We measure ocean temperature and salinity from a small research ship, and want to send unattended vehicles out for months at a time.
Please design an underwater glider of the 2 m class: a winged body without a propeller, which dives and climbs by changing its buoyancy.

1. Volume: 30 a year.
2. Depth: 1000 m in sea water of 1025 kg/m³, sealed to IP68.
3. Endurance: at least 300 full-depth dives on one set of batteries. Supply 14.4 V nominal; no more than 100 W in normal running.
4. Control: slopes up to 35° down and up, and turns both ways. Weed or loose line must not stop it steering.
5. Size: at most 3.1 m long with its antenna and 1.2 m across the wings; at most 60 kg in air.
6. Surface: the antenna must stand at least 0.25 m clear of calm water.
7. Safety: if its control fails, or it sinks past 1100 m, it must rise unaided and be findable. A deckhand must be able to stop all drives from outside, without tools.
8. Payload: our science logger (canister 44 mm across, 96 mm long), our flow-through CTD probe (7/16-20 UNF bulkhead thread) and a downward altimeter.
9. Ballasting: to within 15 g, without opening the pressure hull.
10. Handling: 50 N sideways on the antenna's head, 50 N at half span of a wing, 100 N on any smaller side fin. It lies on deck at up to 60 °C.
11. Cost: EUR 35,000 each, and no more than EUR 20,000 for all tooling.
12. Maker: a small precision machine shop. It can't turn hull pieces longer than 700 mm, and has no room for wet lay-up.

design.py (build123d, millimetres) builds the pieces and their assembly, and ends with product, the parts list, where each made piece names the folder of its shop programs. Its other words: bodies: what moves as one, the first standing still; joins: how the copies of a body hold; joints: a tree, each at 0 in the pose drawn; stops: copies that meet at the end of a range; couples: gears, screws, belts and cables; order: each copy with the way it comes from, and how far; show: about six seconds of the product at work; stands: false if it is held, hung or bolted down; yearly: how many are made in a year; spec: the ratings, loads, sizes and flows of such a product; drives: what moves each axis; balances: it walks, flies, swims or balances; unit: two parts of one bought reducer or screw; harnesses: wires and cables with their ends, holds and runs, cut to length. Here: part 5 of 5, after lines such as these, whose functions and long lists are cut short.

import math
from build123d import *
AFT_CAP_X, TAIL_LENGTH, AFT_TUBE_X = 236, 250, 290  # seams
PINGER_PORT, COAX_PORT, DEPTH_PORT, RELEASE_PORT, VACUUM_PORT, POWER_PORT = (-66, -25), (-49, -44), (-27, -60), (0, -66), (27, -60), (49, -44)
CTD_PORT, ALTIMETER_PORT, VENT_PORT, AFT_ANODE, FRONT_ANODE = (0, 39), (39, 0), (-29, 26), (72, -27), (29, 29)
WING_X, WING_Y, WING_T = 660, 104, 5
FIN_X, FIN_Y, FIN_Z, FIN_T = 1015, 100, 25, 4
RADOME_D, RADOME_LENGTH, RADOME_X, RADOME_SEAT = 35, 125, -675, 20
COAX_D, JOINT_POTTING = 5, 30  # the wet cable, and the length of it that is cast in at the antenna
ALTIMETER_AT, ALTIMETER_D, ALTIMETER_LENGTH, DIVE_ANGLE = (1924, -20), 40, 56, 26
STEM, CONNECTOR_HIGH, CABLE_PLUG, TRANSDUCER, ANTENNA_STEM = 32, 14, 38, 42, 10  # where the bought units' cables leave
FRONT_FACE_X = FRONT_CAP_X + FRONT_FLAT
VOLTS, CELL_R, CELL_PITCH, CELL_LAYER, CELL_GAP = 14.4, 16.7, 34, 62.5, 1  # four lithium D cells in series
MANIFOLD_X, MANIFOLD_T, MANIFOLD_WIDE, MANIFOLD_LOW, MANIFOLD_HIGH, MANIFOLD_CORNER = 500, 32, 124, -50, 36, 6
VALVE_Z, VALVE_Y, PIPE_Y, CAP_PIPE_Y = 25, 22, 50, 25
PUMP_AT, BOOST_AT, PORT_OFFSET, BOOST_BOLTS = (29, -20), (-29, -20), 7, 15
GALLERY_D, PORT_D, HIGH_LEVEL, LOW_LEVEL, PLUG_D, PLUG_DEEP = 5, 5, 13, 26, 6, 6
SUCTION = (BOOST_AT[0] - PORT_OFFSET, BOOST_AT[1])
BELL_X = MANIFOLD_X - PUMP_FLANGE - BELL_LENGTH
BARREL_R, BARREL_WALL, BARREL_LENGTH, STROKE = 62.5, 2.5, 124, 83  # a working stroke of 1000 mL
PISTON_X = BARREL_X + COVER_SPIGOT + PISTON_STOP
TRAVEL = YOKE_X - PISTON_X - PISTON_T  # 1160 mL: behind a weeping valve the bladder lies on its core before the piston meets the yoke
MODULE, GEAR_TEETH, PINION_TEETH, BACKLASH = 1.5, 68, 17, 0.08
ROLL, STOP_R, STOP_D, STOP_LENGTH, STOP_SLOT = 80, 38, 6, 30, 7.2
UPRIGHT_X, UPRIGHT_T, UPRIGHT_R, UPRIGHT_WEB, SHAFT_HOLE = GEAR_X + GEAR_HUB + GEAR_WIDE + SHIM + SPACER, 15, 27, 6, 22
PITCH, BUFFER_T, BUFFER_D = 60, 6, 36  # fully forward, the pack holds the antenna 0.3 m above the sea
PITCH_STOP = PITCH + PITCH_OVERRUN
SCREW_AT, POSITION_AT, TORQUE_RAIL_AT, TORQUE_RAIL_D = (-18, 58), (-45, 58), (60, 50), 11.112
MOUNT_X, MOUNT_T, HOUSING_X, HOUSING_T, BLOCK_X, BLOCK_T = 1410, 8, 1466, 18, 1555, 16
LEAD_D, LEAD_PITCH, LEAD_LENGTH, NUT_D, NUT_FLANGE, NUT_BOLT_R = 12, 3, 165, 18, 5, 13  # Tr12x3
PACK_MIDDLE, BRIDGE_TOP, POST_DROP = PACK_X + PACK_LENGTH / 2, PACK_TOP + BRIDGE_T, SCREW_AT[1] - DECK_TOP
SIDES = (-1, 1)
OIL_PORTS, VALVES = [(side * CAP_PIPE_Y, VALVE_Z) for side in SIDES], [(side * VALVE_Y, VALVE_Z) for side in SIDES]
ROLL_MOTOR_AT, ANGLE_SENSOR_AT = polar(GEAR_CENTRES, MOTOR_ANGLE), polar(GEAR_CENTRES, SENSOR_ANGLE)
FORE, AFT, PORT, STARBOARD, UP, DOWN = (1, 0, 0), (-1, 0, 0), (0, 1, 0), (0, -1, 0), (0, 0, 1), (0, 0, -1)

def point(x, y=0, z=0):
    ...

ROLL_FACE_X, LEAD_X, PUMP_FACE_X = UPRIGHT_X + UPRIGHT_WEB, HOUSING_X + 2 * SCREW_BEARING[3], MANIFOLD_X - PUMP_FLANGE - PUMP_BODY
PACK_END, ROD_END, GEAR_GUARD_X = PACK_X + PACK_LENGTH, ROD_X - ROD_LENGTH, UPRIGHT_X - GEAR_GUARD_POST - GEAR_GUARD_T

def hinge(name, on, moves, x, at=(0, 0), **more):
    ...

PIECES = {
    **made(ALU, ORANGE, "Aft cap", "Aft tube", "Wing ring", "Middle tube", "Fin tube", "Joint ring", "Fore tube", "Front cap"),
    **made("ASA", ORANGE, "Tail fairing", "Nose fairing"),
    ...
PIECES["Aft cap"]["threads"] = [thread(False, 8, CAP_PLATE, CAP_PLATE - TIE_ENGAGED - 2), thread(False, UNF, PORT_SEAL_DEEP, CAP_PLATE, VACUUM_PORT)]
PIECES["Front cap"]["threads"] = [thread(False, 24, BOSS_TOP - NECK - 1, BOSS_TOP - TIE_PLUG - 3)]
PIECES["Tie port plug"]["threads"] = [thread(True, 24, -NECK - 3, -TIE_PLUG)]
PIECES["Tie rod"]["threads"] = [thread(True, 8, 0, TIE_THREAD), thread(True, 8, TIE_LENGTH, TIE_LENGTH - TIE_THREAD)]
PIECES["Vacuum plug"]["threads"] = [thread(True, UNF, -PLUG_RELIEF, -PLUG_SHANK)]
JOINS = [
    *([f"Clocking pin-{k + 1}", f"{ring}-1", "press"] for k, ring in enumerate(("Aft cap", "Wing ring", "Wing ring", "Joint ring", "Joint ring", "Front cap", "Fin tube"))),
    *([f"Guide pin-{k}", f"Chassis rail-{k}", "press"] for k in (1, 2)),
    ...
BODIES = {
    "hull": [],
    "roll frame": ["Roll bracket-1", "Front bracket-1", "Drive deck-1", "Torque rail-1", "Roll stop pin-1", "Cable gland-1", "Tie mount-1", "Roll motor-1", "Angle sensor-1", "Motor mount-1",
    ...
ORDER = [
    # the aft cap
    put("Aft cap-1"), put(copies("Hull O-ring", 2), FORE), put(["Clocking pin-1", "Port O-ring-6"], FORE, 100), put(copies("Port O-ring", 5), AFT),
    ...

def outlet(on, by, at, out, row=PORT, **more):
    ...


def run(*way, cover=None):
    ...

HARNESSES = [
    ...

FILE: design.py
    {"name": "Altimeter cable", "after": "Bracket screw-1",
     "ends": {"cap": outlet("Altimeter plug-1", "mould", (FRONT_FACE_X + CONNECTOR_HIGH + CABLE_PLUG, *ALTIMETER_PORT), FORE),
              "head": outlet("Altimeter-1", "mould", (ALTIMETER_AT[0], ALTIMETER_D / 2, ALTIMETER_AT[1]), PORT, FORE)},
     "runs": [run("cap", 135, (1920, 30, 14), (1942, 36, 14), (1940, 49, -4), (1927, 46, -20), "head")],
     "cables": [{"kind": "4x0.14 polyurethane subsea cable", "d": 4, "from": "cap", "to": "head", "amps": 0.1}]},

    {"name": "Antenna cable", "after": "Rod clamp nut-1",  # its loop lets the plug be mated before the fairing is pushed home
     "ends": {"antenna": outlet("Antenna-1", "solder", (ROD_END + ANTENNA_STEM, 0, 0), FORE),  # under the cable potting
              "cap": outlet("Coax plug-1", "mould", (AFT_CAP_X - CONNECTOR_HIGH - CABLE_PLUG, *COAX_PORT), AFT)},
     "runs": [run("antenna", 1010, (-300, 0, 0), (5, 0, 0), (26, 16, -16), (32, 36, 8), (32, 10, 38), (35, -34, 26), (70, -54, -6), (120, -50, -40), "cap")],
     "cables": [{"kind": "coax 0.141 flexible low-loss, 0.5 dB/m at 1.6 GHz, in a polyurethane subsea jacket", "d": COAX_D, "from": "antenna", "to": "cap"}]},
]

product = {
    "name": "Underwater glider",
    "yearly": 30,
    "pieces": PIECES,
    "bodies": BODIES,
    "joins": JOINS,
    "joints": [
        hinge("roll", "hull", "roll frame", UPRIGHT_X, range=[-ROLL, ROLL]),
        {"name": "pitch", "type": "slide", "on": "roll frame", "moves": "pitch pack", "at": point(PACK_MIDDLE), "axis": FORE, "range": [-PITCH_STOP, PITCH_STOP]},
        hinge("pump", "hull", "pump rotor", BELL_X, PUMP_AT),
        {"name": "buoyancy", "type": "slide", "on": "hull", "moves": "oil piston", "at": point(PISTON_X), "axis": FORE, "range": [0, TRAVEL]},
        hinge("lead screw", "roll frame", "pitch spindle", HOUSING_X, SCREW_AT),
        hinge("roll motor", "roll frame", "drive pinion", ROLL_FACE_X, ROLL_MOTOR_AT),
        hinge("roll sensor", "roll frame", "sensor pinion", ROLL_FACE_X, ANGLE_SENSOR_AT),
    ],
    "stops": [
        *({"joint": "roll", "at": side * ROLL, "between": ["Roll stop pin-1", "Central gear-1"]} for side in SIDES),
        {"joint": "pitch", "at": -PITCH_STOP, "between": ["Guide bush-1", "Buffer-1"]},
        {"joint": "pitch", "at": PITCH_STOP, "between": ["Guide bush-2", "Buffer-2"]},
        {"joint": "buoyancy", "at": 0, "between": ["Reservoir piston-1", "Reservoir cover-1"]},
        {"joint": "buoyancy", "at": TRAVEL, "between": ["Reservoir piston-1", "Reservoir yoke-1"]},
    ],
    "couples": [
        {"follows": "roll motor", "drive": "roll", "ratio": GEAR_TEETH / PINION_TEETH, "between": ["Drive pinion-1", "Central gear-1"]},
        {"follows": "roll sensor", "drive": "roll", "ratio": GEAR_TEETH / PINION_TEETH, "between": ["Sensor pinion-1", "Central gear-1"]},
        {"follows": "lead screw", "drive": "pitch", "ratio": -360 / LEAD_PITCH, "between": ["Lead screw-1", "Lead nut-1"], "unit": True},
    ],
    "drives": [
        # The peaks of roll and pitch are what the bridges' current limit gives.
        {"joint": "roll", "by": ["Roll motor-1", "Roll motor shaft-1"], "rated": 4, "peak": 6.5, "speed": 10, "brake": True},
        {"joint": "pitch", "by": ["Pitch motor-1", "Pitch motor shaft-1"], "rated": 150, "peak": 390, "speed": 5, "brake": True},
        {"joint": "pump", "by": ["Pump motor-1", "Pump motor shaft-1"], "rated": 0.2, "peak": 0.3, "speed": 2850 * 6},  # 2600 rpm at 100 bar
        # Oil couples the piston to the pumps, 10 000 turns a stroke; at depth the flow limiter meters its return.
        {"joint": "buoyancy", "by": ["Reservoir barrel-1", "Reservoir piston-1"], "rated": 360, "peak": 600, "speed": 0.39},
    ],
    "harnesses": HARNESSES,
    "order": ORDER,
    "show": [
        {"move": {"buoyancy": STROKE, "pitch": PITCH}, "seconds": 1.5},
        {"move": {"roll": ROLL}, "seconds": 1},
        {"move": {"roll": -ROLL}, "seconds": 1.5},
        {"move": {"roll": 0, "pump": 1440, "buoyancy": 0, "pitch": -PITCH}, "seconds": 2},
        {"move": {"pitch": 0}, "seconds": 0.8},
    ],
    "balances": True,
    "stands": False,  # it floats, and lies in a cradle on deck
    "spec": {"grams": 52000,
             "size": [2800, 1050, None], "volts": VOLTS, "watts": 100, "ip": 68,
             "loads": [{"in": "Manifold-1", "bar": 130}, {"in": "Pressure pipe-1", "bar": 130}, {"in": "Return pipe-1", "bar": 130},
                       {"on": "Radome-1", "newtons": 50, "way": PORT, "at": point(RADOME_X - RADOME_LENGTH / 2)},
                       {"on": "Wing-2", "newtons": 50, "way": UP, "at": point(WING_X - 200, WING_Y + 210)},
                       {"on": "Delta fin-2", "newtons": 100, "way": UP, "at": point(FIN_X - 60, FIN_Y + 90, FIN_Z)}],
             "flows": [{"of": "oil", "bar": 1, "bore": 4, "in": point(PISTON_X - 3, *SUCTION), "out": point(MANIFOLD_X + 2, *SUCTION)},  # reservoir to boost pump
                       {"of": "oil", "bar": 1, "bore": 4, "in": point(MANIFOLD_X + 2, -VALVE_Y, BOOST_AT[1]), "out": point(MANIFOLD_X + 2, VALVE_Y, PUMP_AT[1])},  # to plunger pump
                       {"of": "oil", "bar": 100, "bore": 3, "in": point(MANIFOLD_X + 2, PUMP_AT[0] + PORT_OFFSET, PUMP_AT[1]), "out": point(AFT_CAP_X + 2, *OIL_PORTS[1])},  # to bladder
                       {"of": "oil", "bar": 100, "bore": 3, "in": point(AFT_CAP_X + 2, *OIL_PORTS[0]), "out": point(MANIFOLD_X + HIGH_LEVEL, -VALVE_Y - 8, VALVE_Z)}]},  # back to the valve
}
